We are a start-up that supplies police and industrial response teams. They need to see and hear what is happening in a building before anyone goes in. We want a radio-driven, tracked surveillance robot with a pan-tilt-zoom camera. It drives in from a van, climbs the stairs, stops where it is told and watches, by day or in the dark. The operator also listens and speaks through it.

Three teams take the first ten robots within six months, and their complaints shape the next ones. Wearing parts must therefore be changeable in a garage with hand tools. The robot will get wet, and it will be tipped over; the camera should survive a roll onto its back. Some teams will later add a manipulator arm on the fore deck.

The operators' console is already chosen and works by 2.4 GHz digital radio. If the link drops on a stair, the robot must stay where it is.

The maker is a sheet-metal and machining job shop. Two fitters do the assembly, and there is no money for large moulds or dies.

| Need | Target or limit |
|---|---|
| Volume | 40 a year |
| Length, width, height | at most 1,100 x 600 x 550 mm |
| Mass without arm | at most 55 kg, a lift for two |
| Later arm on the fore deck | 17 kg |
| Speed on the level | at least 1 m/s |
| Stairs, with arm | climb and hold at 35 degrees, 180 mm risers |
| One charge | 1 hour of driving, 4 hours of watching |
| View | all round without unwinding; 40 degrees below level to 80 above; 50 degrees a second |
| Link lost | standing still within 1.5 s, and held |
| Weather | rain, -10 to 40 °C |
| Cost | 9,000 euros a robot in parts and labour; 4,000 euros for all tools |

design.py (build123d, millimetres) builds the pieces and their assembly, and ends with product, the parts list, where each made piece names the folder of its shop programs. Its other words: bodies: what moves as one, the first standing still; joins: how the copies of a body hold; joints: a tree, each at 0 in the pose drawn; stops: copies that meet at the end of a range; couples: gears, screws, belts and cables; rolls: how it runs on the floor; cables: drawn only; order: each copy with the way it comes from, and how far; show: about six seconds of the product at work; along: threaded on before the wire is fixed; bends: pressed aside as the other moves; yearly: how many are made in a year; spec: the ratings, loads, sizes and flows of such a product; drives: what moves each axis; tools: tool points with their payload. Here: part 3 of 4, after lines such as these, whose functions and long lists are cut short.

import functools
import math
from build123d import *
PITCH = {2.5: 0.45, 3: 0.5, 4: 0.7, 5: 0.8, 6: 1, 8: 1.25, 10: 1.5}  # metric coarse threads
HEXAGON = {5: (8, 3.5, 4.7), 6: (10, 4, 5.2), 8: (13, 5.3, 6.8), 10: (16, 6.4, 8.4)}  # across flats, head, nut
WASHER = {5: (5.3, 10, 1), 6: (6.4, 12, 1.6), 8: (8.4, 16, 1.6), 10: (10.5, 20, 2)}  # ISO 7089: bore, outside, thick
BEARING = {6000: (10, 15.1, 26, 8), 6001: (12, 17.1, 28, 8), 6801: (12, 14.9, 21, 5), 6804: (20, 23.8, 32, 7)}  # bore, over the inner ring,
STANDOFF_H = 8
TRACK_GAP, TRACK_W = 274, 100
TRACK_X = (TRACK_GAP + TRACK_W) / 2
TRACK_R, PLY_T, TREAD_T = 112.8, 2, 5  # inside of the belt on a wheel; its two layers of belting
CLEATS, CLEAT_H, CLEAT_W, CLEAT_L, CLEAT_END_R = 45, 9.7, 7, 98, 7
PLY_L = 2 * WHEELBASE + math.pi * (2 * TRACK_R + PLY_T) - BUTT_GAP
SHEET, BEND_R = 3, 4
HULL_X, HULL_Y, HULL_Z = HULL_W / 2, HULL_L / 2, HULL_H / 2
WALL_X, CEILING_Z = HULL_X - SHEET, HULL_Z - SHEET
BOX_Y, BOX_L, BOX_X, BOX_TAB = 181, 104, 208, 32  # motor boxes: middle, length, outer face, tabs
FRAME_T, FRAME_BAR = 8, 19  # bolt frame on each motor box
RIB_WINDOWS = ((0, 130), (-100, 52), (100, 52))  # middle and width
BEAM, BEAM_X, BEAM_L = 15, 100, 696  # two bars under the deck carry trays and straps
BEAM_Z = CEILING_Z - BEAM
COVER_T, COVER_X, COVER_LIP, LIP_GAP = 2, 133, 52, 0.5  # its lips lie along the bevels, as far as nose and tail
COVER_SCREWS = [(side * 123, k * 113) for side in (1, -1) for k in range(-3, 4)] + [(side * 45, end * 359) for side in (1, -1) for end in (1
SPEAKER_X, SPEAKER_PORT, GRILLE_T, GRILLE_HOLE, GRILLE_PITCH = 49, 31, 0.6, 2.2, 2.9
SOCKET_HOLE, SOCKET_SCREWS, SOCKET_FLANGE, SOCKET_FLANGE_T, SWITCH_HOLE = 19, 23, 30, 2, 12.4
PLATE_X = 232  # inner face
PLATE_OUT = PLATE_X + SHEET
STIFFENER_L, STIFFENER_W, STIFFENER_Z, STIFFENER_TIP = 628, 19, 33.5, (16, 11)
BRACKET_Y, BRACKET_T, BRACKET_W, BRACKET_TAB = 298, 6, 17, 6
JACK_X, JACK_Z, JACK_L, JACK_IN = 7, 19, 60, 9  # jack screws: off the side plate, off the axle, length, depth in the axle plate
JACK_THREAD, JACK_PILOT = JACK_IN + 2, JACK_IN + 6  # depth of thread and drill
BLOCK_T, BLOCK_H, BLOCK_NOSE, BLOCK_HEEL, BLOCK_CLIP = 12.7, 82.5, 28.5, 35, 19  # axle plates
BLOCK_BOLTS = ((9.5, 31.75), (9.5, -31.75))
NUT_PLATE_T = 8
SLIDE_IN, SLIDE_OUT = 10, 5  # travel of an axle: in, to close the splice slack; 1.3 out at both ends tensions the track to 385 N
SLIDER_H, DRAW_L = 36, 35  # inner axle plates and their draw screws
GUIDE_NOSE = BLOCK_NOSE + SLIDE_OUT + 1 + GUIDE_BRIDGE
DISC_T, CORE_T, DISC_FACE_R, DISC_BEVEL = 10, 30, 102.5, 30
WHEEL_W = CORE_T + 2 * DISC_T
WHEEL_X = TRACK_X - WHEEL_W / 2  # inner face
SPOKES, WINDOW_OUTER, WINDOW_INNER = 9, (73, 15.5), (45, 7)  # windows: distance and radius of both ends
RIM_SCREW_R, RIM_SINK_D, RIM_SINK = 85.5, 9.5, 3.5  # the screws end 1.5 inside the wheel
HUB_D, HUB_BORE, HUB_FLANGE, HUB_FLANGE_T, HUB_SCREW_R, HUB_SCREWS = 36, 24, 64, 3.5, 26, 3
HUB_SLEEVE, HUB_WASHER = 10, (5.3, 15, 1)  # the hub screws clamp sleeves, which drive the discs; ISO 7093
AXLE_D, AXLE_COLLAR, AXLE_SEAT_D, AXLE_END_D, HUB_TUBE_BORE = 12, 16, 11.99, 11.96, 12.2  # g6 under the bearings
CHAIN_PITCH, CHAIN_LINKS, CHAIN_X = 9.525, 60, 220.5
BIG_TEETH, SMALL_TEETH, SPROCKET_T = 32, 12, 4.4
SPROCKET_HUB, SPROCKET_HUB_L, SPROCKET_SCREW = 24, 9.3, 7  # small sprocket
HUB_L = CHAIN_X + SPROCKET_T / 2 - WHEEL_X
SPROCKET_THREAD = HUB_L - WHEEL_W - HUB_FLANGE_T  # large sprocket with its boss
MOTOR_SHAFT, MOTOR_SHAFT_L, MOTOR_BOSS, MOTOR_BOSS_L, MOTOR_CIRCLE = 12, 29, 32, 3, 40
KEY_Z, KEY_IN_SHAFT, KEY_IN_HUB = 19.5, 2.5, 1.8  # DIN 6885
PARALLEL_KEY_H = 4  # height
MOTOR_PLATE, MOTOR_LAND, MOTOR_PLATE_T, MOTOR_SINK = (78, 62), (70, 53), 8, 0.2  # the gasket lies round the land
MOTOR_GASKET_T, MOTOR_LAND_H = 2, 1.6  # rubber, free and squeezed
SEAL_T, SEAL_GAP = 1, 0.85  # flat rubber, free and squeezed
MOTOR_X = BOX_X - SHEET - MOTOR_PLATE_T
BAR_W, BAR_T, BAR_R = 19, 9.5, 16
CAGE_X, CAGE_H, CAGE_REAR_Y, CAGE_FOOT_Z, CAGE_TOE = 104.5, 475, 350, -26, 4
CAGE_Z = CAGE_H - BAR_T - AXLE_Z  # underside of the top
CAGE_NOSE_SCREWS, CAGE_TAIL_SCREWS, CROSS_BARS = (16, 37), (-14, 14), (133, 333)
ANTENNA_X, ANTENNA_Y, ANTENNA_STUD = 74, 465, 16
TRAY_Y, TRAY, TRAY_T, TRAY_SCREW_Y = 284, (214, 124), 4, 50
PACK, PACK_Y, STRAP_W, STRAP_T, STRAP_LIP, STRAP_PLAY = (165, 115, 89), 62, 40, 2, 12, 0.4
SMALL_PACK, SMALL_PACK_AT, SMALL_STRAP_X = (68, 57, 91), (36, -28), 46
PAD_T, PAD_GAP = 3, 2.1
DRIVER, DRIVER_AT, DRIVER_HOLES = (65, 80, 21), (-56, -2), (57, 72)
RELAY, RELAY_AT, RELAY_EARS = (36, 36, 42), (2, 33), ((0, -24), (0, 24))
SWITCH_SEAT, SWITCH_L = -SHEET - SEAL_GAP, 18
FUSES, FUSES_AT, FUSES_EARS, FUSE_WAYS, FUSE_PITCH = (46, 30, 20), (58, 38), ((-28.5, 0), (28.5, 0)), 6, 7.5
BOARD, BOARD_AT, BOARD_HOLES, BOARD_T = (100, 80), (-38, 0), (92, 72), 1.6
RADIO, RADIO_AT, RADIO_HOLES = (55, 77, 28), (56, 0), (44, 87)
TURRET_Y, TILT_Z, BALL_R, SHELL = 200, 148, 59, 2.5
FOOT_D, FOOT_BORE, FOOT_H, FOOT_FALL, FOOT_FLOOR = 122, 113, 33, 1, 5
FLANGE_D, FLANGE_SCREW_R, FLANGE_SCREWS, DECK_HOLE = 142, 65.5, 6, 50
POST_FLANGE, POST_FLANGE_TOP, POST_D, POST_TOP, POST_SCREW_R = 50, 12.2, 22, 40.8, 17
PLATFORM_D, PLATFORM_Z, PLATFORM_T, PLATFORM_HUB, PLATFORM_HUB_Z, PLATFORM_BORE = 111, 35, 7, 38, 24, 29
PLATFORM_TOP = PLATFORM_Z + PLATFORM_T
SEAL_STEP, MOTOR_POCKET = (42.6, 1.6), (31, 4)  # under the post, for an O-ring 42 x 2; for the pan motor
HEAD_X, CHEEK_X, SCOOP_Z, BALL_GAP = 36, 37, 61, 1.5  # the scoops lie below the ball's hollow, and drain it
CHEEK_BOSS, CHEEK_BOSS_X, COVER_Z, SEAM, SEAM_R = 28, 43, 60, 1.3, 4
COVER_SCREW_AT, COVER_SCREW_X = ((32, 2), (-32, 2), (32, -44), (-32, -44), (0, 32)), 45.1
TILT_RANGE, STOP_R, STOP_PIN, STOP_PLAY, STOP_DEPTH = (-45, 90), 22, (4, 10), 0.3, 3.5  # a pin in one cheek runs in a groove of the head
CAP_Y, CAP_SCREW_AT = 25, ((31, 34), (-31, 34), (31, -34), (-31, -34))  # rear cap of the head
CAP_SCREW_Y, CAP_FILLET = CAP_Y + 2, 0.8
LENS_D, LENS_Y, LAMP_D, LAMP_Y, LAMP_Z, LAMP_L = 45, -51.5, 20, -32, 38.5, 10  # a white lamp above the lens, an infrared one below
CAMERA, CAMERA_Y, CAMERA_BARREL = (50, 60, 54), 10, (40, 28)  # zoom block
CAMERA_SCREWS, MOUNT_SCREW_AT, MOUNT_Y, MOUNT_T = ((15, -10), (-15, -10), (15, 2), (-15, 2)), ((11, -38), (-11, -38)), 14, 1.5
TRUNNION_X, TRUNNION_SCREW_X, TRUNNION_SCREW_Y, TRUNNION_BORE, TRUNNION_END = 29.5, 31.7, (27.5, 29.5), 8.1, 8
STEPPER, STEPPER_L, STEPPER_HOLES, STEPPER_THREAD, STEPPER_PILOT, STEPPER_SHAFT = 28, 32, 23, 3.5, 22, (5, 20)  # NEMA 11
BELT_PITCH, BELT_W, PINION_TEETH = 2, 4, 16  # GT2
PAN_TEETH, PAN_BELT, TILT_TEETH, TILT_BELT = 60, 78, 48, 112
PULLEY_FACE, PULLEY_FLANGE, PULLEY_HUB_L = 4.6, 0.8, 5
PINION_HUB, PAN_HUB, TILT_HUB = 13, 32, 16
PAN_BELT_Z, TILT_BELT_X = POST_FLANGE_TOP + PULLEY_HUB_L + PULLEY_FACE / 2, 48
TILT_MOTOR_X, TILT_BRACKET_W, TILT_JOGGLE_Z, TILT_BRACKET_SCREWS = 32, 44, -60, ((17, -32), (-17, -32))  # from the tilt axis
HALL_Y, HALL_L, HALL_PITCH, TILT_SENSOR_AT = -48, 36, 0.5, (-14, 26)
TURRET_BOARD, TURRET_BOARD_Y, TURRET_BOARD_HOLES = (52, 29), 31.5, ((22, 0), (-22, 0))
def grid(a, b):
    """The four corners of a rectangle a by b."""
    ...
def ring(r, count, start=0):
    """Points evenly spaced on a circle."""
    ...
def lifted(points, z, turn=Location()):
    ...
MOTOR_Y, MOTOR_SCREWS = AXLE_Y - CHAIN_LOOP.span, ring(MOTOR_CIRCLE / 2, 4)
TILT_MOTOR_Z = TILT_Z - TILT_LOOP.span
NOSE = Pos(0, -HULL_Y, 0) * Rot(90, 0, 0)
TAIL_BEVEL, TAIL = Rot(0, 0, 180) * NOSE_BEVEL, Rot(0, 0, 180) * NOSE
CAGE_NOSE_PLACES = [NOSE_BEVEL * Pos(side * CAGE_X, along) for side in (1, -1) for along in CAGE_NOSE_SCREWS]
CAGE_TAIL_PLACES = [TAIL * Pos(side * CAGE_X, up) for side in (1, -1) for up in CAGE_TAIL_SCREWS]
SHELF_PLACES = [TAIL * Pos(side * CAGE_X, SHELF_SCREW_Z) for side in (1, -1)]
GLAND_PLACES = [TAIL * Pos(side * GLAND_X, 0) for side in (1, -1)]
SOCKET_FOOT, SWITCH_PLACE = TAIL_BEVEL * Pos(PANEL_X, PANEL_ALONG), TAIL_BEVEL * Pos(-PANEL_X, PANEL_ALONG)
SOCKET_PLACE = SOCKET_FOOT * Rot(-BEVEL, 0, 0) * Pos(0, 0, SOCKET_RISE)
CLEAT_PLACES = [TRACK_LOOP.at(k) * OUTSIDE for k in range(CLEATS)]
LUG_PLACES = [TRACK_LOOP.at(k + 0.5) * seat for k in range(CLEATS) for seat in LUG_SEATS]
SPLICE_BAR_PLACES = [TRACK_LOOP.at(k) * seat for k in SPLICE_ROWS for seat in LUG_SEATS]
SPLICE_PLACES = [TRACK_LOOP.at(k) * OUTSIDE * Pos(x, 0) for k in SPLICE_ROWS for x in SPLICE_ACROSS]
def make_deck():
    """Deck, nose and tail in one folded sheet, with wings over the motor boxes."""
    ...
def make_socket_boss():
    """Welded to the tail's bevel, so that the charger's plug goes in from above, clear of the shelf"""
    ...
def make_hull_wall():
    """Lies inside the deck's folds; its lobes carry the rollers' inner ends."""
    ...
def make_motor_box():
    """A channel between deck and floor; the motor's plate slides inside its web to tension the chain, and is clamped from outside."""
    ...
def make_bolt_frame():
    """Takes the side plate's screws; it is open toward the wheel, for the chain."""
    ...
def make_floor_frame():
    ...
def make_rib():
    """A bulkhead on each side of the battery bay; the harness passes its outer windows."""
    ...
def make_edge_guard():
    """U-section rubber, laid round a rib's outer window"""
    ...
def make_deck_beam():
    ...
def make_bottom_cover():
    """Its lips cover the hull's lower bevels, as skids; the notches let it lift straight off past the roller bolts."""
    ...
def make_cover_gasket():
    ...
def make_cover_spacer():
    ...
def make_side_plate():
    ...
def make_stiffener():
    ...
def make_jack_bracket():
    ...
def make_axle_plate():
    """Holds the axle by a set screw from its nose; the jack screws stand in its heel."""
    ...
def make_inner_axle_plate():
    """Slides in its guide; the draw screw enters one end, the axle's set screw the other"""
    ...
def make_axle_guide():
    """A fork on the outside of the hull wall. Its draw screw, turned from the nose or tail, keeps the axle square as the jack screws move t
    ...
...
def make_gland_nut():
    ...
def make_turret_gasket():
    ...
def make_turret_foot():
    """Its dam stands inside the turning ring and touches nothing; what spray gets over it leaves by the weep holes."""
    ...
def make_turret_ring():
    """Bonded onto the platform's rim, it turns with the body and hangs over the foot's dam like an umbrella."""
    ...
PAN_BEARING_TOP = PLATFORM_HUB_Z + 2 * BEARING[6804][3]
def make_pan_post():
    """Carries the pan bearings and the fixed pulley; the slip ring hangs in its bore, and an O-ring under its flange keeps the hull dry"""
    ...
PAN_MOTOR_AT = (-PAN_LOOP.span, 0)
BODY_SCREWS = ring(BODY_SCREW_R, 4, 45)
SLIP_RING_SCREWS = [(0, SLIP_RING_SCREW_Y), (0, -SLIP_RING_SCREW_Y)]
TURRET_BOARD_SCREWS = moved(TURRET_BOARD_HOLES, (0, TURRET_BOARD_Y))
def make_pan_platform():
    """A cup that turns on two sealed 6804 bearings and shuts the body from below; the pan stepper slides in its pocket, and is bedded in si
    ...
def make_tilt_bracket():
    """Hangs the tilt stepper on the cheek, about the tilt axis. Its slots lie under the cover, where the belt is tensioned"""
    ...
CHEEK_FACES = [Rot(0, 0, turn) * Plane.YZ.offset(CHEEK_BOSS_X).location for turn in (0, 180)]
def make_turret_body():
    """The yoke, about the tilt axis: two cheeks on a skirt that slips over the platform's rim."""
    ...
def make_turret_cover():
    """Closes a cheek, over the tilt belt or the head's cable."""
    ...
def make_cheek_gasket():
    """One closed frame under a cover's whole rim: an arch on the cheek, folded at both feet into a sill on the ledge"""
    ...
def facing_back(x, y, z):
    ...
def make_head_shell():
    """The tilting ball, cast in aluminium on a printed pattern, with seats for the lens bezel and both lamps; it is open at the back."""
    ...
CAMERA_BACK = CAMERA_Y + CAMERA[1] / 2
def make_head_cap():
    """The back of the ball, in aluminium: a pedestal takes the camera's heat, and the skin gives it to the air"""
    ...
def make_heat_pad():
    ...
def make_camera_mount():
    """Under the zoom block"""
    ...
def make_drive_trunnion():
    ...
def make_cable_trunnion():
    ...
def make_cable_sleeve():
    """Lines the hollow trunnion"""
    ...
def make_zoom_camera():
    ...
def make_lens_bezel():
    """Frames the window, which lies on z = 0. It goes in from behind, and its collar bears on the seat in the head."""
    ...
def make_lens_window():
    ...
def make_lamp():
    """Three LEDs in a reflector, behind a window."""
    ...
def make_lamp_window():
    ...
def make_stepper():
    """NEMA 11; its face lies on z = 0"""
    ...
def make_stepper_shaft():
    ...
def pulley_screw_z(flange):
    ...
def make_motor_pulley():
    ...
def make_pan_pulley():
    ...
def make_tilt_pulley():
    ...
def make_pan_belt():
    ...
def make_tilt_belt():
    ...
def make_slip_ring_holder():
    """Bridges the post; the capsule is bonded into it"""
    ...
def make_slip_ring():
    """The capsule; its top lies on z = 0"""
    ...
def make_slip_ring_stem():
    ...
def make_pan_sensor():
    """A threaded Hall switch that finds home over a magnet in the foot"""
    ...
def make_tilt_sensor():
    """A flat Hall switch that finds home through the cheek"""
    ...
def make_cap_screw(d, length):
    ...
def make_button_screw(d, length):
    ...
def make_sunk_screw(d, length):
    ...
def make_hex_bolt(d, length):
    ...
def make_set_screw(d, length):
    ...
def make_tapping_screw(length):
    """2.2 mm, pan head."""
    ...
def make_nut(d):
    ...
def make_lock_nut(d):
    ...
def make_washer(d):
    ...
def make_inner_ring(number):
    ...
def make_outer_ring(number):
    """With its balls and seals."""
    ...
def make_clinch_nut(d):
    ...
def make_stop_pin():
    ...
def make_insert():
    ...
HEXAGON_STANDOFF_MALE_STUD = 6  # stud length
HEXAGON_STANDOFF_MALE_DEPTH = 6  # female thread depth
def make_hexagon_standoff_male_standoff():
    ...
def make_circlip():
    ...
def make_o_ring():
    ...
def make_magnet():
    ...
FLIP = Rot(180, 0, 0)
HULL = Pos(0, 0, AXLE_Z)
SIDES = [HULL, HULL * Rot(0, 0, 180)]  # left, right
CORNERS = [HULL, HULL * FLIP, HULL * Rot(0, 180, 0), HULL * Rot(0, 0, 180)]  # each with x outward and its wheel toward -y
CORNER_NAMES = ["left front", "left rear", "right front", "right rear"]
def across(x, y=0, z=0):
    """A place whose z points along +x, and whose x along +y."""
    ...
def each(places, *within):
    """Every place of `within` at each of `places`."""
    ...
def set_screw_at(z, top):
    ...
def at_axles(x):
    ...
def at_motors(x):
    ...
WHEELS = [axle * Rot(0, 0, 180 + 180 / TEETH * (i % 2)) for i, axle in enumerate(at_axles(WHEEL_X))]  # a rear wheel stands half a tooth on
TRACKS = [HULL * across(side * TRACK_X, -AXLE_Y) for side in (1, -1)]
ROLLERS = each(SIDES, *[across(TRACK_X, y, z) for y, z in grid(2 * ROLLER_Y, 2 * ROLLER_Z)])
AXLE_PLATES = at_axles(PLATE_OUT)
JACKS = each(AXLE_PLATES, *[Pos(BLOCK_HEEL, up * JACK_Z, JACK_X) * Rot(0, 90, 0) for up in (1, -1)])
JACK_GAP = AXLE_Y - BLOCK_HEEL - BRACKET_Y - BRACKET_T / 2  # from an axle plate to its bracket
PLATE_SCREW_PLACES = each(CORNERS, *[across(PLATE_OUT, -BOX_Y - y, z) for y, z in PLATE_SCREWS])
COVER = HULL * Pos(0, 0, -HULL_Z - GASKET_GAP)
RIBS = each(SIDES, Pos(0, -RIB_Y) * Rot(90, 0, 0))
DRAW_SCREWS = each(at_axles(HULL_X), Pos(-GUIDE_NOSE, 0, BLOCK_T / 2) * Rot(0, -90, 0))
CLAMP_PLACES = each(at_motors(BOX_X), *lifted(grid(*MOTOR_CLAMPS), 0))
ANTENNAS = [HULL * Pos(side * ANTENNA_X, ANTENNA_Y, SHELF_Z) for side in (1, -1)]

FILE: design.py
POWER_TRAY, RADIO_TRAY = (HULL * Pos(0, end * TRAY_Y, BEAM_Z - TRAY_T) * Rot(0, 180, 0) for end in (-1, 1))  # what they carry hangs below
PACKS = [HULL * Pos(0, end * PACK_Y, CEILING_Z) * Rot(0, 180, 0) for end in (-1, 1)]
CONTROL_PACK = POWER_TRAY * Pos(SMALL_PACK_AT)
TURRET = HULL * Pos(0, TURRET_Y, HULL_Z)
HEAD = TURRET * Pos(0, 0, TILT_Z)
CHEEKS = [HEAD * across(0), HEAD * across(0) * FLIP]  # the belt's side, the cable's side
PAN_PULLEY, TILT_PULLEY = TURRET * Pos(0, 0, PAN_BELT_Z) * FLIP, HEAD * across(TILT_BELT_X) * Rot(0, 0, -90)
STEPPERS = [TURRET * Pos(*PAN_MOTOR_AT, PLATFORM_TOP - MOTOR_POCKET[1]) * FLIP, TURRET * across(TILT_MOTOR_X, 0, TILT_MOTOR_Z)]
PINIONS = [TURRET * Pos(*PAN_MOTOR_AT, PAN_BELT_Z), TURRET * across(TILT_BELT_X, 0, TILT_MOTOR_Z) * FLIP]
LENS, LAMP, INFRARED = (HEAD * Pos(0, y, z) * Rot(90, 0, 0) for y, z in ((LENS_Y, 0), (LAMP_Y, LAMP_Z), (LAMP_Y, -LAMP_Z)))


if __name__ == "__main__":
    deck, hull_wall, floor_frame, motor_box, bolt_frame, rib, deck_beam = make_deck(), make_hull_wall(), make_floor_frame(), make_motor_box(), make_bolt_frame(), make_rib(), make_deck_beam()
    side_plate, stiffener, jack_bracket, axle_plate, inner_axle_plate, nut_plate = make_side_plate(), make_stiffener(), make_jack_bracket(), make_axle_plate(), make_inner_axle_plate(), make_nut_plate()
    axle, axle_spacer, wheel_hub, wheel_core, inner_disc, outer_disc = make_axle(), make_axle_spacer(), make_wheel_hub(), make_wheel_core(), make_inner_disc(), make_outer_disc()
    axle_guide, hub_tube, hub_sleeve, hub_washer, motor_key = make_axle_guide(), make_hub_tube(), make_hub_sleeve(), make_hub_washer(), make_parallel_key_key()
    track, track_ply, cleat, lug, splice_bar = make_track(), make_track_ply(), make_track_cleat(), make_track_lug(), make_splice_bar()
    roller, roller_tube, inner_spacer, outer_spacer = make_roller(), make_roller_tube(), make_inner_roller_spacer(), make_outer_roller_spacer()
    gear_motor, motor_shaft, motor_plate, motor_gasket = make_gear_motor(), make_motor_shaft(), make_motor_plate(), make_motor_gasket()
    motor_sprocket, wheel_sprocket, chain = make_motor_sprocket(), make_wheel_sprocket(), make_chain()
    cage_rail, cross_bar, antenna, antenna_nut, gland, gland_nut = make_cage_rail(), make_cross_bar(), make_antenna(), make_antenna_nut(), make_gland(), make_gland_nut()
    edge_guard, cover_spacer, cheek_gasket = make_edge_guard(), make_cover_spacer(), make_cheek_gasket()
    drive_pack, pack_pad, pack_strap, standoff, insert, magnet = make_drive_pack(), make_pack_pad(), make_pack_strap(), make_hexagon_standoff_male_standoff(), make_insert(), make_magnet()
    stepper, stepper_shaft, motor_pulley, turret_cover = make_stepper(), make_stepper_shaft(), make_motor_pulley(), make_turret_cover()
    wheel_seats = each(WHEELS, Pos(0, 0, 0), Pos(0, 0, HUB_L - BEARING[6001][3]))
    roller_seats = each(ROLLERS, Pos(0, 0, -WHEEL_W / 2), Pos(0, 0, WHEEL_W / 2 - BEARING[6000][3]))
    pan_seats = each([TURRET], Pos(0, 0, PLATFORM_HUB_Z), Pos(0, 0, PLATFORM_HUB_Z + BEARING[6804][3]))
    tilt_seats = each(CHEEKS, Pos(0, 0, CHEEK_BOSS_X - BEARING[6801][3]))
    roller_outside, roller_inside = Pos(0, 0, PLATE_OUT - TRACK_X), Pos(0, 0, WALL_X - TRACK_X) * FLIP
    hub_screws, axle_set_screw = ring(HUB_SCREW_R, HUB_SCREWS), set_screw_at(BLOCK_T / 2, AXLE_END_D / 2 + 20)

    assembly = Compound(children=[
        HULL * deck,  # Deck-1
        *[place * hull_wall for place in each(SIDES, across(WALL_X))],  # Hull wall
        HULL * Pos(0, 0, -HULL_Z) * floor_frame,  # Floor frame-1
        *[place * motor_box for place in each(SIDES, Pos(BOX_X, -BOX_Y), Pos(BOX_X, BOX_Y))],  # Motor box
        *[place * bolt_frame for place in each(CORNERS, across(PLATE_X - FRAME_T, -BOX_Y) * Rot(0, 0, 180))],  # Bolt frame
        *[place * rib for place in RIBS],  # Rib
        *[place * edge_guard for place in each(RIBS, *[Pos(x, 0, SHEET / 2) for x, _ in RIB_WINDOWS[1:]])],  # Edge guard
        *[place * deck_beam for place in each(SIDES, Pos(BEAM_X, 0, BEAM_Z))],  # Deck beam
        *[place * axle_guide for place in at_axles(HULL_X)],  # Axle guide
        HULL * SOCKET_PLACE * make_socket_boss(),  # Socket boss-1
        *[HULL * place * Pos(0, 0, -SHEET) * FLIP * make_clinch_nut(5) for place in CAGE_NOSE_PLACES + CAGE_TAIL_PLACES],  # Clinch nut
        *[TURRET * place * make_clinch_nut(4) for place in lifted(ring(FLANGE_SCREW_R, FLANGE_SCREWS), -SHEET, FLIP)],  # Turret clinch nut
        COVER * make_bottom_cover(),  # Bottom cover-1
        COVER * make_cover_gasket(),  # Cover gasket-1
        *[COVER * place * cover_spacer for place in lifted(COVER_SCREWS, 0)],  # Cover spacer
        *[COVER * place * make_button_screw(4, 10) for place in lifted(COVER_SCREWS, -COVER_T, FLIP)],  # Cover screw

        *[place * side_plate for place in each(SIDES, across(PLATE_X))],  # Side plate
        *[place * stiffener for place in each(SIDES, Pos(PLATE_OUT, 0, STIFFENER_Z), Pos(PLATE_OUT, 0, -STIFFENER_Z))],  # Stiffener
        *[place * jack_bracket for place in each(CORNERS, Pos(PLATE_OUT, -BRACKET_Y) * Rot(90, 0, 0))],  # Jack bracket
        *[place * make_washer(6) for place in PLATE_SCREW_PLACES],  # Side plate washer
        *[place * Pos(0, 0, WASHER[6][2]) * make_button_screw(6, 12) for place in PLATE_SCREW_PLACES],  # Side plate screw
        *[place * axle_plate for place in AXLE_PLATES],  # Axle plate
        *[place * nut_plate for place in at_axles(PLATE_X - NUT_PLATE_T)],  # Nut plate
        *[place * make_washer(8) for place in each(AXLE_PLATES, *lifted(BLOCK_BOLTS, BLOCK_T))],  # Clamp washer
        *[place * make_hex_bolt(8, 25) for place in each(AXLE_PLATES, *lifted(BLOCK_BOLTS, BLOCK_T + WASHER[8][2]))],  # Clamp bolt
        *[place * Rot(0, 0, 180) * axle_set_screw * make_set_screw(6, 20) for place in AXLE_PLATES],  # Axle set screw
        *[place * Pos(0, 0, JACK_L - JACK_IN) * Rot(0, 0, 30) * make_hex_bolt(6, JACK_L) for place in JACKS],  # Jack screw
        *[place * Pos(0, 0, JACK_GAP) * FLIP * Rot(0, 0, 30) * make_nut(6) for place in JACKS],  # Jack nut
        *[place * inner_axle_plate for place in at_axles(HULL_X)],  # Inner axle plate
        *[place * axle_set_screw * make_set_screw(6, 20) for place in at_axles(HULL_X)],  # Inner axle set screw
        *[place * make_cap_screw(6, DRAW_L) for place in DRAW_SCREWS],  # Draw screw
        *[place * axle for place in at_axles(WHEEL_X)],  # Axle

        *[place * axle_spacer for place in at_axles(WHEEL_X + HUB_L)],  # Axle spacer

        *[place * wheel_hub for place in WHEELS],  # Wheel hub
        *[place * make_inner_ring(6001) for place in wheel_seats],  # Wheel bearing inner ring
        *[place * make_outer_ring(6001) for place in wheel_seats],  # Wheel bearing outer ring
        *[place * hub_tube for place in at_axles(WHEEL_X + BEARING[6001][3])],  # Hub tube
        *[place * Pos(0, 0, DISC_T) * FLIP * inner_disc for place in WHEELS],  # Inner disc
        *[place * Pos(0, 0, DISC_T) * wheel_core for place in WHEELS],  # Wheel core
        *[place * Pos(0, 0, DISC_T + CORE_T) * outer_disc for place in WHEELS],  # Outer disc
        *[place * make_cap_screw(5, 45) for place in each(WHEELS, *lifted(ring(RIM_SCREW_R, SPOKES), RIM_SINK, FLIP))],  # Rim screw
        *[place * Pos(0, 0, CHAIN_X - WHEEL_X) * wheel_sprocket for place in WHEELS],  # Wheel sprocket
        *[place * hub_sleeve for place in each(WHEELS, *lifted(hub_screws, 0))],  # Hub sleeve
        *[place * hub_washer for place in each(WHEELS, *lifted(hub_screws, 0, FLIP))],  # Hub washer
        *[place * make_cap_screw(5, 60) for place in each(WHEELS, *lifted(hub_screws, -HUB_WASHER[2], FLIP))],  # Hub screw
        *[place * track for place in TRACKS],  # Track
        *[place * track_ply for place in TRACKS],  # Track ply
        *[place * cleat for place in each(TRACKS, *CLEAT_PLACES)],  # Track cleat
        *[place * lug for place in each(TRACKS, *LUG_PLACES)],  # Track lug
        *[place * splice_bar for place in each(TRACKS, *SPLICE_BAR_PLACES)],  # Splice bar
        *[place * make_button_screw(3, 10) for place in each(TRACKS, *SPLICE_PLACES)],  # Splice screw

        *[place * roller for place in ROLLERS],  # Roller
        *[place * make_inner_ring(6000) for place in roller_seats],  # Roller bearing inner ring
        *[place * make_outer_ring(6000) for place in roller_seats],  # Roller bearing outer ring
        *[place * Pos(0, 0, BEARING[6000][3] - WHEEL_W / 2) * roller_tube for place in ROLLERS],  # Roller tube
        *[place * Pos(0, 0, HULL_X - TRACK_X) * inner_spacer for place in ROLLERS],  # Inner roller spacer
        *[place * Pos(0, 0, PLATE_X - TRACK_X) * FLIP * outer_spacer for place in ROLLERS],  # Outer roller spacer
        *[place * roller_outside * make_washer(10) for place in ROLLERS],  # Roller bolt washer
        *[place * roller_outside * Pos(0, 0, WASHER[10][2]) * make_hex_bolt(10, 120) for place in ROLLERS],  # Roller bolt
        *[place * roller_inside * make_washer(10) for place in ROLLERS],  # Roller nut washer
        *[place * roller_inside * Pos(0, 0, WASHER[10][2]) * make_lock_nut(10) for place in ROLLERS],  # Roller nut

        *[place * gear_motor for place in at_motors(MOTOR_X)],  # Gear motor
        *[place * motor_shaft for place in at_motors(MOTOR_X)],  # Gear motor shaft
        *[place * motor_plate for place in at_motors(MOTOR_X)],  # Motor plate
        *[place * motor_gasket for place in at_motors(BOX_X - SHEET - MOTOR_LAND_H)],  # Motor gasket
        *[place * make_sunk_screw(5, 16) for place in each(at_motors(MOTOR_X), *lifted(MOTOR_SCREWS, MOTOR_PLATE_T - MOTOR_SINK))],  # Motor screw
        *[place * make_washer(5) for place in CLAMP_PLACES],  # Motor clamp washer
        *[place * Pos(0, 0, WASHER[5][2]) * make_button_screw(5, 10) for place in CLAMP_PLACES],  # Motor clamp screw
        *[place * KEYWAY * motor_key for place in at_motors(MOTOR_X)],  # Motor key
        *[place * motor_sprocket for place in at_motors(CHAIN_X)],  # Motor sprocket
        *[place * set_screw_at(-SPROCKET_SCREW, MOTOR_SHAFT / 2 - KEY_IN_SHAFT + PARALLEL_KEY_H + 4) * make_set_screw(4, 4) for place in at_motors(CHAIN_X)],  # Sprocket set screw
        *[place * chain for place in at_axles(CHAIN_X)],  # Chain

        *[HULL * Pos(side * CAGE_X, 0) * cage_rail for side in (1, -1)],  # Cage rail
        *[HULL * Pos(0, y, CAGE_Z) * cross_bar for y in CROSS_BARS],  # Cross bar
        *[HULL * place * Pos(0, 0, BAR_T) * make_button_screw(5, 16) for place in CAGE_NOSE_PLACES],  # Cage nose screw
        HULL * make_antenna_shelf(),  # Antenna shelf-1
        *[HULL * place * Pos(0, 0, BAR_T + SHEET) * make_button_screw(5, 20) for place in CAGE_TAIL_PLACES],  # Cage tail screw
        *[HULL * place * Pos(0, 0, BAR_T + SHEET) * make_button_screw(5, 12) for place in SHELF_PLACES],  # Shelf screw
        *[place * antenna for place in ANTENNAS],  # Antenna
        *[place * Pos(0, 0, -SHEET) * FLIP * antenna_nut for place in ANTENNAS],  # Antenna nut
        *[HULL * place * gland for place in GLAND_PLACES],  # Gland
        *[HULL * place * Pos(0, 0, -SHEET) * FLIP * gland_nut for place in GLAND_PLACES],  # Gland nut
        HULL * NOSE * Pos(SPEAKER_X, 0, -SHEET) * make_speaker(),  # Speaker-1
        HULL * NOSE * Pos(SPEAKER_X, 0, -SHEET) * make_speaker_grille(),  # Speaker grille-1
        HULL * TAIL * Pos(0, 0, -SHEET) * make_microphone(),  # Microphone-1
        HULL * SOCKET_PLACE * make_socket_gasket(),  # Socket gasket-1
        HULL * SOCKET_PLACE * make_charge_socket(),  # Charge socket-1
        *[HULL * SOCKET_PLACE * place * make_button_screw(3, 8) for place in lifted(grid(SOCKET_SCREWS, SOCKET_SCREWS), SEAL_GAP + SOCKET_FLANGE_T)],  # Socket screw
        HULL * SWITCH_PLACE * make_power_switch(),  # Power switch-1
        HULL * SWITCH_PLACE * make_switch_seal(),  # Switch seal-1
        HULL * SWITCH_PLACE * make_switch_boot(),  # Switch boot-1

        *[place * pack_pad for place in PACKS],  # Pack pad
        *[place * Pos(0, 0, PAD_GAP) * drive_pack for place in PACKS],  # Drive pack
        *[place * Pos(0, 0, BEAM) * pack_strap for place in PACKS],  # Pack strap
        *[place * make_button_screw(5, 12) for place in each(PACKS, Pos(BEAM_X, 0, BEAM + STRAP_T), Pos(-BEAM_X, 0, BEAM + STRAP_T))],  # Pack strap screw
        POWER_TRAY * make_power_tray(),  # Power tray-1
        RADIO_TRAY * make_radio_tray(),  # Radio tray-1
        *[place * make_button_screw(5, 12) for place in each([POWER_TRAY, RADIO_TRAY], *lifted(grid(2 * BEAM_X, 2 * TRAY_SCREW_Y), 0))],  # Tray screw
        POWER_TRAY * Pos(DRIVER_AT) * make_motor_driver(),  # Motor driver-1
        *[POWER_TRAY * place * make_cap_screw(3, 8) for place in lifted(DRIVER_SCREWS, 4)],  # Driver screw
        POWER_TRAY * Pos(RELAY_AT) * make_relay(),  # Relay-1
        POWER_TRAY * Pos(FUSES_AT) * make_fuse_block(),  # Fuse block-1
        CONTROL_PACK * make_control_pack_pad(),  # Control pack pad-1
        CONTROL_PACK * Pos(0, 0, PAD_GAP) * make_control_pack(),  # Control pack-1
        CONTROL_PACK * make_control_pack_strap(),  # Control pack strap-1
        *[POWER_TRAY * place * make_button_screw(4, 6) for place in lifted(FRONT_SCREWS, 2)],  # Power tray screw
        *[RADIO_TRAY * place * standoff for place in lifted(BOARD_SCREWS, 0)],  # Control board standoff
        RADIO_TRAY * Pos(*BOARD_AT, STANDOFF_H) * make_control_board(),  # Control board-1
        *[RADIO_TRAY * place * make_button_screw(3, 6) for place in lifted(BOARD_SCREWS, STANDOFF_H + BOARD_T)],  # Control board screw
        RADIO_TRAY * Pos(RADIO_AT) * make_radio(),  # Radio-1
        *[RADIO_TRAY * place * make_button_screw(3, 6) for place in lifted(RADIO_SCREWS, 2)],  # Radio screw

        TURRET * make_turret_gasket(),  # Turret gasket-1
        TURRET * make_turret_foot(),  # Turret foot-1
        *[TURRET * place * make_button_screw(4, 10) for place in lifted(ring(FLANGE_SCREW_R, FLANGE_SCREWS), FOOT_FLOOR)],  # Turret foot screw
        TURRET * make_turret_ring(),  # Turret ring-1
        TURRET * Pos(0, HALL_Y, FOOT_FLOOR) * magnet,  # Pan magnet-1
        TURRET * make_pan_post(),  # Pan post-1
        *[TURRET * place * make_button_screw(4, 10) for place in lifted(ring(POST_SCREW_R, 3), SEAL_GAP, FLIP)],  # Post screw
        PAN_PULLEY * make_pan_pulley(),  # Pan pulley-1
        PAN_PULLEY * set_screw_at(pulley_screw_z(0), POST_D / 2 - 0.02 + 5) * make_set_screw(3, 5),  # Pan pulley set screw-1
        *[place * make_inner_ring(6804) for place in pan_seats],  # Pan bearing inner ring
        *[place * make_outer_ring(6804) for place in pan_seats],  # Pan bearing outer ring
        TURRET * Pos(0, 0, PAN_BEARING_TOP) * make_circlip(),  # Circlip-1
        TURRET * make_pan_platform(),  # Pan platform-1
        TURRET * Pos(0, 0, FOOT_FLOOR + SEAL_STEP[1] / 2) * make_o_ring(),  # O-ring-1
        *[place * stepper for place in STEPPERS],  # Stepper
        *[place * stepper_shaft for place in STEPPERS],  # Stepper shaft
        *[STEPPERS[0] * place * make_cap_screw(2.5, 6) for place in lifted(grid(STEPPER_HOLES, STEPPER_HOLES), PLATFORM_T - MOTOR_POCKET[1])],  # Pan motor screw
        *[STEPPERS[1] * place * make_cap_screw(2.5, 5) for place in lifted(grid(STEPPER_HOLES, STEPPER_HOLES), STRAP_T)],  # Tilt motor screw
        *[place * motor_pulley for place in PINIONS],  # Motor pulley
        *[place * set_screw_at(pulley_screw_z(PULLEY_FLANGE), STEPPER_SHAFT[0] / 2 + 4) * make_set_screw(3, 4) for place in PINIONS],  # Motor pulley set screw
        TURRET * Pos(0, 0, PAN_BELT_Z) * Rot(0, 0, 180) * make_pan_belt(),  # Pan belt-1
        TURRET * Pos(0, 0, PLATFORM_TOP) * make_slip_ring_holder(),  # Slip ring holder-1
        TURRET * Pos(0, 0, PLATFORM_TOP + STRAP_T) * make_slip_ring(),  # Slip ring-1
        TURRET * Pos(0, 0, PLATFORM_TOP) * make_slip_ring_stem(),  # Slip ring stem-1
        HEAD * make_tilt_bracket(),  # Tilt bracket-1
        *[CHEEKS[0] * place * make_button_screw(3, 6) for place in lifted(TILT_BRACKET_SCREWS, CHEEK_BOSS_X + STRAP_T)],  # Tilt bracket screw
        *[TURRET * place * make_button_screw(3, 8) for place in lifted(SLIP_RING_SCREWS, PLATFORM_TOP + STRAP_T)],  # Platform screw
        TURRET * Pos(0, HALL_Y, FOOT_FLOOR + 4) * make_pan_sensor(),  # Pan sensor-1
        *[TURRET * place * standoff for place in lifted(TURRET_BOARD_SCREWS, PLATFORM_TOP)],  # Turret board standoff
        TURRET * Pos(0, TURRET_BOARD_Y, PLATFORM_TOP + STANDOFF_H) * make_turret_board(),  # Turret board-1
        *[TURRET * place * make_button_screw(3, 6) for place in lifted(TURRET_BOARD_SCREWS, PLATFORM_TOP + STANDOFF_H + BOARD_T)],  # Turret board screw
        HEAD * make_turret_body(),  # Turret body-1
        *[place * insert for place in each([TURRET], *lifted(BODY_SCREWS, PLATFORM_TOP, FLIP)) + each(CHEEKS[:1], *lifted(TILT_BRACKET_SCREWS, CHEEK_BOSS_X))],  # Insert
        CHEEKS[0] * Pos(0, STOP_R, CHEEK_BOSS_X - STOP_PIN[1]) * make_stop_pin(),  # Tilt stop pin-1
        *[TURRET * place * make_cap_screw(3, 12) for place in lifted(BODY_SCREWS, PLATFORM_Z, FLIP)],  # Turret body screw
        *[HEAD * Rot(0, 0, turn) * cheek_gasket for turn in (0, 180)],  # Cheek gasket
        *[HEAD * Rot(0, 0, turn) * turret_cover for turn in (0, 180)],  # Turret cover
        *[HEAD * place * make_tapping_screw(6.5) for place in each(CHEEK_FACES, *lifted(COVER_SCREW_AT, COVER_SCREW_X - CHEEK_BOSS_X))],  # Turret cover screw
        *[place * make_inner_ring(6801) for place in tilt_seats],  # Tilt bearing inner ring
        *[place * make_outer_ring(6801) for place in tilt_seats],  # Tilt bearing outer ring
        CHEEKS[0] * make_drive_trunnion(),  # Drive trunnion-1
        CHEEKS[1] * make_cable_trunnion(),  # Cable trunnion-1
        CHEEKS[1] * make_cable_sleeve(),  # Cable sleeve-1
        *[place * set_screw_at(TRUNNION_SCREW_X, y) * make_cap_screw(2.5, 25) for place, y in zip(CHEEKS, TRUNNION_SCREW_Y)],  # Trunnion screw
        TILT_PULLEY * make_tilt_pulley(),  # Tilt pulley-1
        TILT_PULLEY * set_screw_at(pulley_screw_z(0), TRUNNION_END / 2 - 0.02 + 4) * make_set_screw(3, 4),  # Tilt pulley set screw-1
        TILT_PULLEY * make_tilt_belt(),  # Tilt belt-1
        CHEEKS[1] * Pos(*TILT_SENSOR_AT, CHEEK_X + SHELL) * make_tilt_sensor(),  # Tilt sensor-1
        CHEEKS[1] * Pos(*TILT_SENSOR_AT, HEAD_X - SHELL) * FLIP * magnet,  # Tilt magnet-1
        HEAD * make_head_shell(),  # Head shell-1
        HEAD * make_head_cap(),  # Head cap-1
        *[HEAD * facing_back(x, CAP_SCREW_Y, z) * make_cap_screw(2.5, 6) for x, z in CAP_SCREW_AT],  # Head cap screw
        HEAD * make_camera_mount(),  # Camera mount-1
        *[HEAD * facing_back(x, MOUNT_Y + MOUNT_T, z) * make_cap_screw(2.5, 6) for x, z in MOUNT_SCREW_AT],  # Camera mount screw
        HEAD * make_zoom_camera(),  # Zoom camera-1
        *[HEAD * place * make_cap_screw(2.5, 5) for place in lifted(CAMERA_SCREWS, -CAMERA[2] / 2 - MOUNT_T, FLIP)],  # Camera screw
        HEAD * facing_back(0, CAMERA_BACK, 0) * make_heat_pad(),  # Heat pad-1
        LENS * make_lens_bezel(),  # Lens bezel-1
        LENS * make_lens_window(),  # Lens window-1
        LAMP * make_lamp(),  # Lamp-1
        LAMP * make_lamp_window(),  # Lamp window-1
        INFRARED * make_lamp(),  # Infrared lamp-1
        INFRARED * make_lamp_window(),  # Infrared window-1
    ])


# ---------------------------------------------------------------- product

ALUMINIUM, MACHINED, BLACK, BRIGHT = "aluminium 5052-H32", "aluminium 6061-T6", "black paint", "zinc steel"
GEAR_MOTOR = "planetary gear motor 52 mm, 24 V 90 W, 12:1, 285 rpm, with thermistor and spring-applied brake 0.5 N m 7 W"
X, Y, Z = Vector(1, 0, 0), Vector(0, 1, 0), Vector(0, 0, 1)


def made(material, finish, *names):
    return {name: {"folder": name.lower().replace(" ", "_"), "material": material, "finish": finish} for name in names}


def bought(what, *names, **more):
    return {name: {"bought": what, **more} for name in names}


def thread(d, start, end, male=False, **more):
    return {"male": male, "d": d, "pitch": PITCH.get(d, 1), "from": list(start), "to": list(end), **more}


def copies(piece, count, nth=0):
    """The names of the nth run of `count` copies."""
    return [f"{piece}-{nth * count + k + 1}" for k in range(count)]


def numbered(nth, *pieces):
    return [f"{piece}-{nth + 1}" for piece in pieces]


def rounded(vector):
    return [round(v, 4) + 0 for v in vector]


def point(place):
    return rounded(place.position)


def way(place, local=Z):
    """A direction of a place, in the product's frame."""
    return (place * Pos(local)).position - place.position


def put(what, source=Z, travel=30, **more):
    return {"put": what if isinstance(what, list) else [what], "from": rounded(source), "travel": travel, **more}


def led(what, *moves):
    return {"put": what if isinstance(what, list) else [what], "path": [rounded(move) for move in moves]}


def wound(what):
    return {"put": [what], "in_place": "wound"}


def group(name, first, *steps):
    return {"group": name, "steps": [{"put": first if isinstance(first, list) else [first]}, *steps]}


def rings(bearing, nth):
    return numbered(nth, f"{bearing} bearing inner ring", f"{bearing} bearing outer ring")


def hinge(name, on, place, axis=X, **more):
    return {"name": name, "type": "hinge", "on": on, "moves": name, "at": point(place), "axis": rounded(axis), **more}


PIECES = {
    **made(ALUMINIUM, BLACK, "Deck", "Hull wall", "Floor frame", "Motor box", "Bolt frame", "Rib", "Bottom cover", "Side plate", "Stiffener", "Jack bracket", "Antenna shelf", "Axle guide"),
    **made(ALUMINIUM, "aluminium", "Power tray", "Radio tray", "Pack strap", "Control pack strap", "Tilt bracket", "Camera mount", "Slip ring holder"),
    **made(MACHINED, BLACK, "Deck beam", "Socket boss", "Axle plate", "Inner axle plate", "Inner roller spacer", "Outer roller spacer", "Turret foot", "Turret ring", "Lens bezel"),
    **made(ALUMINIUM, BLACK, "Cage rail", "Cross bar"),
    **made("aluminium A356", BLACK, "Head cap", "Head shell"),
    **made(MACHINED, "aluminium", "Motor plate", "Wheel hub", "Hub tube", "Roller tube", "Pan post", "Pan platform"),
    **made("mild steel S235", "zinc steel", "Nut plate"),
    **made("stainless steel 303", "stainless steel", "Axle", "Drive trunnion", "Cable trunnion"),
    **made("HDPE", "black plastic", "Wheel core", "Inner disc", "Outer disc"),
    **made("acetal (POM)", "black plastic", "Roller"),
    **made("PA12", BLACK, "Turret body", "Turret cover"),
    **made("rubber NR", "black rubber", "Track", "Track cleat", "Track lug"),
    **made("stainless steel 304", "stainless steel", "Splice bar"),
    **made("rubber EPDM", "black rubber", "Motor gasket", "Turret gasket"),
    **made("foam", "black foam", "Cover gasket", "Pack pad", "Control pack pad", "Cheek gasket"),
    **made("FR4", "green", "Control board", "Turret board"),

    **bought(GEAR_MOTOR, "Gear motor", finish="steel", grams=1710, threads=[thread(5, (x, y, 0), (x, y, -10)) for x, y in MOTOR_SCREWS]),
    **bought(GEAR_MOTOR, "Gear motor shaft", material="steel", finish="steel"),
    **bought(f"sprocket ANSI 35, {SMALL_TEETH} teeth, 12 mm bore with keyway", "Motor sprocket", material="steel", finish="blackened steel",
             threads=[thread(4, (SPROCKET_HUB / 2, 0, -SPROCKET_SCREW), (MOTOR_SHAFT / 2 + 1, 0, -SPROCKET_SCREW))]),
    **bought("parallel key DIN6885 A 4 x 4 x 16, steel C45", "Motor key", material="steel C45", finish="bright steel", grams=1.9),
    **bought("round spacer M5 x 50, bore 5.3, outside 10, aluminium", "Hub sleeve", material="aluminium", finish="aluminium"),
    **bought("large washer ISO7093 M5, 15 x 1", "Hub washer", material="steel", finish=BRIGHT),
    **bought("shim ring 12 x 18 x 1, steel, DIN 988", "Axle spacer", material="steel", finish="steel"),
    **bought(f"sprocket ANSI 35, {BIG_TEETH} teeth, faced, bored to 36 and tapped 3 x M5 to order", "Wheel sprocket", material="steel", finish="blackened steel",
             threads=[thread(5, (x, y, SPROCKET_T / 2 - SPROCKET_THREAD), (x, y, SPROCKET_T / 2)) for x, y in ring(HUB_SCREW_R, HUB_SCREWS)]),
    **bought(f"roller chain ANSI 35, {CHAIN_LINKS} links with connecting link", "Chain", material="steel", finish="blackened steel", grams=180),
    **bought(f"nubbed rubber belting {TRACK_W} x {PLY_T}, two polyester plies, 12 N/mm at 1 % stretch, open length {PLY_L:.1f} with {CLEATS} nubs, punched to order", "Track ply", material="rubber", finish="black rubber"),
    **bought("LiFePO4 pack 25.6 V 9.6 Ah 30 A with protection board and thermistor", "Drive pack", finish="blue plastic", grams=2500),
    **bought("lithium-ion pack 11.1 V 16 Ah with protection board and thermistor", "Control pack", finish="blue plastic", grams=880),
    **bought("motor driver 24 V, 2 x 25 A", "Motor driver", finish="aluminium", grams=90),
    **bought("sealed DC power relay 80 A, breaks 150 A at 48 V DC, coil 9 to 15 V 90 ohm with plug", "Relay", finish="black plastic", grams=120),
    **bought("fuse block 100 A, 6 separate ways and minus bar, blade fuses 30, 30, 10, 5, 3 and 2 A", "Fuse block", finish="black plastic", grams=70),
    **bought("digital radio 2.4 GHz 8 W with Ethernet and sound, for 9 to 30 V", "Radio", finish="aluminium", grams=170),
    **bought("stub antenna 2.4 GHz with stud M16 x 1", "Antenna", finish="black plastic", grams=80, threads=[thread(ANTENNA_STUD, (0, 0, 0), (0, 0, -18), True)]),
    **bought("panel nut M16 x 1", "Antenna nut", material="brass", finish="nickel", threads=[thread(ANTENNA_STUD, (0, 0, 0), (0, 0, 4))]),
    **bought("nylon gland M12 for RG58, IP68", "Gland", material="PA6", finish="black plastic", threads=[thread(12, (0, 0, 0), (0, 0, -8), True, pitch=1.5)]),
    **bought("nylon lock nut M12 x 1.5", "Gland nut", material="PA6", finish="black plastic", threads=[thread(12, (0, 0, 0), (0, 0, 5), pitch=1.5)]),
    **bought("rubber edge guard for 3 mm sheet, 240 long", "Edge guard", material="rubber", finish="black rubber"),
    **bought("spacer ring 4.5 x 8 x 2", "Cover spacer", material="aluminium", finish="aluminium"),
    **{name: {"bought": f"sealing screw M{d} x {length}, button head with O-ring and locking patch", "material": "stainless steel", "finish": "stainless steel", "threads": [thread(d, (0, 0, 0), (0, 0, -length), True)]}
       for name, d, length in (("Cover screw", 4, 10), ("Turret foot screw", 4, 10), ("Socket screw", 3, 8))},
    **bought("waterproof speaker 40 mm, 8 ohm 2 W", "Speaker", finish="dark grey plastic", grams=22),
    **bought("speaker grille 31 mm, perforated cup", "Speaker grille", material="stainless steel", finish="stainless steel"),
    **bought("waterproof electret microphone 9.7 mm", "Microphone", finish="aluminium", grams=1),
    **bought("flanged circular socket, 6 poles 10 A, with cap", "Charge socket", finish="black plastic", grams=30),
    **bought("flange gasket for the circular socket, EPDM 1 mm", "Socket gasket", material="rubber EPDM", finish="black rubber"),
    **bought("sealing washer 12 x 16 x 1, EPDM", "Switch seal", material="rubber EPDM", finish="black rubber"),
    **bought("toggle switch 2 poles, 10 A at 30 V DC", "Power switch", finish="steel", grams=25, threads=[thread(12, (0, 0, SWITCH_SEAT), (0, 0, SWITCH_SEAT + 11), True, pitch=0.75)]),
    **bought("sealing boot with nut M12 x 0.75", "Switch boot", material="rubber", finish="black rubber", grams=5, threads=[thread(12, (0, 0, 0), (0, 0, 5), pitch=0.75)]),
    **bought("stepper motor NEMA 11, 32 mm, 0.06 N m, 0.67 A", "Stepper", finish="steel", grams=105, threads=[thread(2.5, (x, y, 0), (x, y, -STEPPER_THREAD)) for x, y in grid(STEPPER_HOLES, STEPPER_HOLES)]),
    **bought("stepper motor NEMA 11, 32 mm, 0.06 N m, 0.67 A", "Stepper shaft", material="steel", finish="steel"),
    **{name: {"bought": f"timing pulley GT2, {teeth} teeth, bored to {bore}", "material": "aluminium", "finish": "aluminium", "threads": [thread(3, (hub / 2, 0, pulley_screw_z(flange)), (bore / 2, 0, pulley_screw_z(flange)))]}
       for name, teeth, bore, hub, flange in (("Motor pulley", PINION_TEETH, STEPPER_SHAFT[0], PINION_HUB, PULLEY_FLANGE), ("Pan pulley", PAN_TEETH, POST_D, PAN_HUB, 0), ("Tilt pulley", TILT_TEETH, TRUNNION_END, TILT_HUB, 0))},
    **bought("self-adhesive thermal gap pad 20 x 2, 5 W/mK", "Heat pad", material="silicone", finish="grey rubber"),
    **bought(f"timing belt GT2, {PAN_BELT * BELT_PITCH} x {BELT_W}", "Pan belt", material="rubber", finish="black rubber"),
    **bought(f"timing belt GT2, {TILT_BELT * BELT_PITCH} x {BELT_W}", "Tilt belt", material="rubber", finish="black rubber"),
    **bought("capsule slip ring 12.5 mm, 12 ways 2 A", "Slip ring", finish="black plastic", grams=10),
    **bought("capsule slip ring 12.5 mm, 12 ways 2 A", "Slip ring stem", finish="black plastic", grams=3),
    **bought("Hall switch M5 x 0.5, 5 V", "Pan sensor", finish="stainless steel", grams=5, threads=[thread(5, (0, 0, HALL_L), (0, 0, 0), True, pitch=HALL_PITCH)]),
    **bought("flat Hall switch 5 V", "Tilt sensor", finish="black plastic", grams=1),
    **bought("30x zoom block camera 4 W with Ethernet, for 9 to 15 V, rated to 70 degrees C", "Zoom camera", finish="black plastic", grams=250, threads=[thread(2.5, (x, y, -CAMERA[2] / 2), (x, y, 5 - CAMERA[2] / 2)) for x, y in CAMERA_SCREWS]),
    **bought("PVC sleeving 8 x 7, 17 long", "Cable sleeve", material="PVC", finish="white plastic"),
    **bought("glass window 42 x 2", "Lens window", material="glass", finish="smoked glass"),
    **bought("white LED lamp 1 W with driver and reflector, 20 mm, for 9 to 15 V", "Lamp", finish="chrome", grams=6),
    **bought("glass window 19.8 x 1", "Lamp window", material="glass", finish="clear"),
    **bought("infrared LED lamp 850 nm 1 W with driver and reflector, 20 mm, for 9 to 15 V", "Infrared lamp", finish="chrome", grams=6),
    **bought("infrared pass window 19.8 x 1, black acrylic", "Infrared window", material="acrylic", finish="black plastic"),
    **bought("male-female hexagon standoff M3 x 8 + 6, 5.5 across flats, brass", "Control board standoff", "Turret board standoff", material="brass", finish="brass", grams=1.78,
             threads=[thread(3, (0, 0, -0.75), (0, 0, -HEXAGON_STANDOFF_MALE_STUD), True), thread(3, (0, 0, STANDOFF_H), (0, 0, STANDOFF_H - HEXAGON_STANDOFF_MALE_DEPTH))]),
    **bought("shaft circlip DIN 471 20 x 1.2", "Circlip", material="spring steel", finish="blackened steel", flexible=True),

    **bought("BEARING 6001", "Wheel bearing inner ring", "Wheel bearing outer ring"),
    **bought("BEARING 6000", "Roller bearing inner ring", "Roller bearing outer ring"),
    **bought("BEARING 6804", "Pan bearing inner ring", "Pan bearing outer ring"),
    **bought("BEARING 6801", "Tilt bearing inner ring", "Tilt bearing outer ring"),
    **bought("ORING 42x2", "O-ring"),
    **bought("MAGNET 6x3", "Pan magnet", "Tilt magnet"),
    **bought("CLINCH M4", "Turret clinch nut"),
    **bought("CLINCH M5", "Clinch nut"),
    **bought("ISO2338 4x10", "Tilt stop pin"),
    **bought("INSERT M3x4", "Insert"),
    **bought("ISO7380 M3x6", "Control board screw", "Radio screw", "Turret board screw", "Tilt bracket screw", finish=BRIGHT),
    **bought("ISO7380 M3x8", "Platform screw", finish=BRIGHT),
    **bought("ISO7380 M3x10", "Splice screw", finish="blackened steel"),
    **bought("ISO7380 M4x6", "Power tray screw", finish=BRIGHT),
    **bought("ISO7380 M4x10", "Post screw", finish=BRIGHT),
    **bought("ISO7380 M5x10", "Motor clamp screw", finish=BRIGHT),
    **bought("ISO7380 M5x12", "Pack strap screw", "Tray screw", "Shelf screw", finish=BRIGHT),
    **bought("ISO7380 M5x16", "Cage nose screw", finish=BRIGHT),
    **bought("ISO7380 M5x20", "Cage tail screw", finish=BRIGHT),
    **bought("ISO7380 M6x12", "Side plate screw", finish=BRIGHT),
    **bought("ISO4762 M2.5x6", "Pan motor screw", "Head cap screw", "Camera mount screw", finish=BRIGHT),
    **bought("ISO4762 M2.5x5", "Tilt motor screw", "Camera screw", finish=BRIGHT),
    **bought("ISO4762 M2.5x25", "Trunnion screw", finish=BRIGHT),
    **bought("ISO4762 M3x8", "Driver screw", finish=BRIGHT),
    **bought("ISO4762 M3x12", "Turret body screw", finish=BRIGHT),
    **bought("ISO4762 M5x45", "Rim screw", finish=BRIGHT),
    **bought("ISO4762 M5x60", "Hub screw", finish=BRIGHT),
    **bought("ISO4762 M6x35", "Draw screw", finish=BRIGHT),
    **bought("ISO10642 M5x16", "Motor screw", finish=BRIGHT),
    **bought("ISO4017 M6x60", "Jack screw", finish=BRIGHT),
    **bought("ISO4017 M8x25", "Clamp bolt", finish=BRIGHT),
    **bought("ISO4017 M10x120", "Roller bolt", finish=BRIGHT),
    **bought("ISO4026 M3x4", "Motor pulley set screw", "Tilt pulley set screw"),
    **bought("ISO4026 M3x5", "Pan pulley set screw"),

    **bought("ISO4026 M4x4", "Sprocket set screw"),
    **bought("ISO4026 M6x20", "Axle set screw", "Inner axle set screw"),
    **bought("TAPPING 2.2x6.5", "Turret cover screw", finish=BRIGHT),
    **bought("ISO4032 M6", "Jack nut", finish=BRIGHT),
    **bought("ISO7040 M10", "Roller nut", finish=BRIGHT),
    **bought("ISO7089 M5", "Motor clamp washer", finish=BRIGHT),
    **bought("ISO7089 M6", "Side plate washer", finish=BRIGHT),
    **bought("ISO7089 M8", "Clamp washer", finish=BRIGHT),
    **bought("ISO7089 M10", "Roller bolt washer", "Roller nut washer", finish=BRIGHT),
}

PIECES["Axle plate"]["threads"] = [thread(6, (BLOCK_HEEL, up * JACK_Z, JACK_X), (BLOCK_HEEL - JACK_THREAD, up * JACK_Z, JACK_X)) for up in (1, -1)]

BODIES, JOINS, JOINTS, STOPS, COUPLES, DRIVES = {"hull": ["Deck-1"]}, [], [], [], [], []

# The hull is welded upside down, the side plates and the cage on their own
JOINS += [["Deck-1", piece, "weld"] for piece in copies("Hull wall", 2) + copies("Motor box", 4) + copies("Bolt frame", 4) + copies("Rib", 2) + copies("Deck beam", 2) + ["Socket boss-1"]]
JOINS += [["Floor frame-1", piece, "weld"] for piece in copies("Hull wall", 2) + copies("Motor box", 4) + copies("Bolt frame", 4) + copies("Rib", 2)]
JOINS += [[f"Hull wall-{side + 1}", piece, "weld"] for side in (0, 1) for piece in copies("Motor box", 2, side) + copies("Axle guide", 2, side)]
JOINS += [[f"Side plate-{side + 1}", piece, "weld"] for side in (0, 1) for piece in copies("Stiffener", 2, side) + copies("Jack bracket", 2, side)]
JOINS += [[rail, bar, "weld"] for rail in copies("Cage rail", 2) for bar in copies("Cross bar", 2)]
JOINS += [["Deck-1", nut, "press"] for nut in copies("Clinch nut", 8) + copies("Turret clinch nut", FLANGE_SCREWS)]

# Screws that turn with a wheel or pulley, or pass into the hull, go in with a thread locker that also seals and lets go under a key.
# So do all other screws in metal that have no locking patch or lock nut; those have no join here
JOINS += [[nut, screw, "glue"] for nut, screw in zip(copies("Clinch nut", 8), copies("Cage nose screw", 4) + copies("Cage tail screw", 4))]
JOINS += [["Pan platform-1", "Pan sensor-1", "glue"]]
JOINS += [[f"{pulley}-{k}", f"{pulley} set screw-{k}", "glue"] for pulley, k in (("Pan pulley", 1), ("Tilt pulley", 1), ("Motor pulley", 1), ("Motor pulley", 2))]
for i in range(4):
    JOINS += [[f"Wheel sprocket-{i + 1}", screw, "glue"] for screw in copies("Hub screw", HUB_SCREWS, i)] + [[*numbered(i, "Motor sprocket", "Sprocket set screw"), "glue"]]
    JOINS += [[f"Motor plate-{i + 1}", screw, "glue"] for screw in copies("Motor clamp screw", 4, i)]
    JOINS += [[f"Axle plate-{i + 1}", screw, "glue"] for screw in copies("Jack screw", 2, i)]

# Bonded on
JOINS += [["Deck-1", piece, "glue"] for piece in ["Speaker-1", "Speaker grille-1", "Microphone-1", *copies("Pack pad", 2)]]
JOINS += [["Bottom cover-1", "Cover gasket-1", "glue"], ["Power tray-1", "Control pack pad-1", "glue"]]
JOINS += [["Cover gasket-1", spacer, "press"] for spacer in copies("Cover spacer", len(COVER_SCREWS))]

# Each wheel has its own motor and chain, and its axle slides to tension the track.
# All is set from outside: the axle's two clamp bolts are slackened first, and the motor's four clamp screws through the side plate; neither is a joint here
MOTOR_RATED, MOTOR_PEAK, MOTOR_RPM, CHAIN_EFFICIENCY = 1.8, 6.3, 285, 0.97  # N m at the gearbox's shaft, at 4 A and 12.5 A
CHAIN_RATIO, JACK_NUT_RUN = BIG_TEETH / SMALL_TEETH, round(360 * (JACK_GAP - HEXAGON[6][2]) / PITCH[6])
DRAW_RUN = round(360 * (DRAW_L - GUIDE_NOSE + BLOCK_NOSE) / PITCH[6])
for i, corner in enumerate(CORNER_NAMES):
    slide, wheel, motor, draw, nuts = f"{corner} axle", f"{corner} wheel", f"{corner} motor", f"{corner} draw screw", [f"{corner} jack nut {k}" for k in (1, 2)]
    outward, clamp = way(CORNERS[i], -Y), [f"Axle plate-{i + 1}", f"Side plate-{i // 2 + 1}"]
    BODIES[slide] = numbered(i, "Axle", "Axle plate", "Nut plate", "Inner axle plate", "Axle spacer", "Hub tube", "Axle set screw", "Inner axle set screw") + [
        name for piece in ("Clamp washer", "Clamp bolt", "Jack screw", "Wheel bearing inner ring") for name in copies(piece, 2, i)]
    BODIES[wheel] = numbered(i, "Wheel hub", "Inner disc", "Wheel core", "Outer disc", "Wheel sprocket") + copies("Wheel bearing outer ring", 2, i) + copies("Rim screw", SPOKES, i) + [
        name for piece in ("Hub screw", "Hub washer", "Hub sleeve") for name in copies(piece, HUB_SCREWS, i)]
    BODIES[motor], BODIES[draw] = numbered(i, "Gear motor shaft", "Motor key", "Motor sprocket", "Sprocket set screw"), numbered(i, "Draw screw")
    JOINS += [[f"Wheel hub-{i + 1}", race, "press"] for race in copies("Wheel bearing outer ring", 2, i)]
    JOINS += [[*numbered(i, "Motor plate", "Motor gasket"), "glue"], [*numbered(i, "Motor plate", "Gear motor"), "glue"]]  # the second is flange sealant
    JOINTS += [{"name": slide, "type": "slide", "on": "hull", "moves": slide, "at": point(AXLE_PLATES[i]), "axis": rounded(outward), "range": [-SLIDE_IN, SLIDE_OUT],
                "after": {screw: 360 * SLIDE_IN / PITCH[6] for screw in (*nuts, draw)}, "holds_by": clamp},
               {"name": draw, "type": "screw", "on": slide, "moves": draw, "at": point(DRAW_SCREWS[i]), "axis": rounded(outward), "pitch": PITCH[6], "range": [0, DRAW_RUN], "comes_out": True},
               hinge(wheel, slide, WHEELS[i]), hinge(motor, "hull", at_motors(CHAIN_X)[i])]
    for nut, copy, jack in zip(nuts, copies("Jack nut", 2, i), JACKS[2 * i:]):
        BODIES[nut] = [copy]
        JOINTS += [{"name": nut, "type": "screw", "on": slide, "moves": nut, "at": point(jack), "axis": rounded(outward), "pitch": PITCH[6], "range": [0, JACK_NUT_RUN]}]
        STOPS += [{"joint": nut, "at": 0, "between": [copy, f"Jack bracket-{i + 1}"]}, {"joint": nut, "at": JACK_NUT_RUN, "between": [copy, f"Axle plate-{i + 1}"]}]
    STOPS += [{"joint": slide, "at": end, "between": [f"Axle-{i + 1}", clamp[1]]} for end in (-SLIDE_IN, SLIDE_OUT)]
    STOPS += [{"joint": draw, "at": 0, "between": numbered(i, "Draw screw", "Axle guide")}]
    COUPLES += [{"follows": motor, "drive": wheel, "between": numbered(i, "Motor sprocket", "Wheel sprocket"), "belt": f"Chain-{i + 1}"}]
    DRIVES += [{"joint": wheel, "by": numbered(i, "Gear motor", "Gear motor shaft"), "rated": round(MOTOR_RATED * CHAIN_RATIO * CHAIN_EFFICIENCY, 1), "peak": round(MOTOR_PEAK * CHAIN_RATIO * CHAIN_EFFICIENCY, 1),
                "speed": round(MOTOR_RPM * 6 / CHAIN_RATIO), "brake": True}]  # the brake holds 16 N m at the wheel

for side, name in enumerate(("left", "right")):
    front, rear = copies("Wheel core", 2, side)
    tread, ply = numbered(side, "Track", "Track ply")
    JOINS += [[tread, piece, "glue"] for piece in [ply, *copies("Track cleat", CLEATS, side)]]  # vulcanising cement
    JOINS += [[ply, piece, "glue"] for piece in copies("Track lug", len(LUG_PLACES), side)]
    COUPLES += [{"follows": f"{name} rear wheel", "drive": f"{name} front wheel", "between": [rear, front], "belt": ply}]
    COUPLES += [{"follows": f"roller {i + 1}", "drive": f"{name} front wheel", "between": [f"Roller-{i + 1}", front], "belt": ply} for i in range(4 * side, 4 * side + 4)]
for i, place in enumerate(ROLLERS):
    BODIES[f"roller {i + 1}"] = [f"Roller-{i + 1}", *copies("Roller bearing outer ring", 2, i)]
    JOINS += [[f"Roller-{i + 1}", race, "press"] for race in copies("Roller bearing outer ring", 2, i)]
    JOINTS += [hinge(f"roller {i + 1}", "hull", place)]

# Both steppers turn with the body; the pan belt climbs round a pulley that stands still. Nothing rubs on the pan but bearings, slip ring and belt: about 0.03 N m of the rated 0.15
BODIES["pan"] = ["Pan platform-1", "Turret ring-1", "Pan belt-1", "Tilt belt-1", "Slip ring holder-1", "Slip ring-1", "Tilt bracket-1", "Pan sensor-1", "Tilt sensor-1", "Turret board-1", "Turret body-1", "Tilt stop pin-1"] + [
    name for piece, count in {"Pan bearing outer ring": 2, "Tilt bearing outer ring": 2, "Stepper": 2, "Pan motor screw": 4, "Tilt motor screw": 4, "Platform screw": 2, "Tilt bracket screw": 2, "Turret board standoff": 2,
                              "Turret board screw": 2, "Insert": 6, "Turret body screw": 4, "Cheek gasket": 2, "Turret cover": 2, "Turret cover screw": 10}.items() for name in copies(piece, count)]
BODIES["tilt"] = numbered(0, "Head shell", "Head cap", "Camera mount", "Zoom camera", "Heat pad", "Lens bezel", "Lens window", "Lamp", "Lamp window", "Infrared lamp", "Infrared window", "Tilt magnet",
                          "Drive trunnion", "Cable trunnion", "Cable sleeve", "Tilt pulley", "Tilt pulley set screw") + [
    name for piece, count in {"Tilt bearing inner ring": 2, "Trunnion screw": 2, "Head cap screw": 4, "Camera mount screw": 2, "Camera screw": 4}.items() for name in copies(piece, count)]
JOINTS += [hinge("pan", "hull", TURRET, Z), hinge("tilt", "pan", HEAD, -X, range=list(TILT_RANGE)), hinge("pan motor", "pan", PINIONS[0], Z), hinge("tilt motor", "pan", PINIONS[1], -X)]
STOPS += [{"joint": "tilt", "at": end, "between": ["Head shell-1", "Tilt stop pin-1"]} for end in TILT_RANGE]
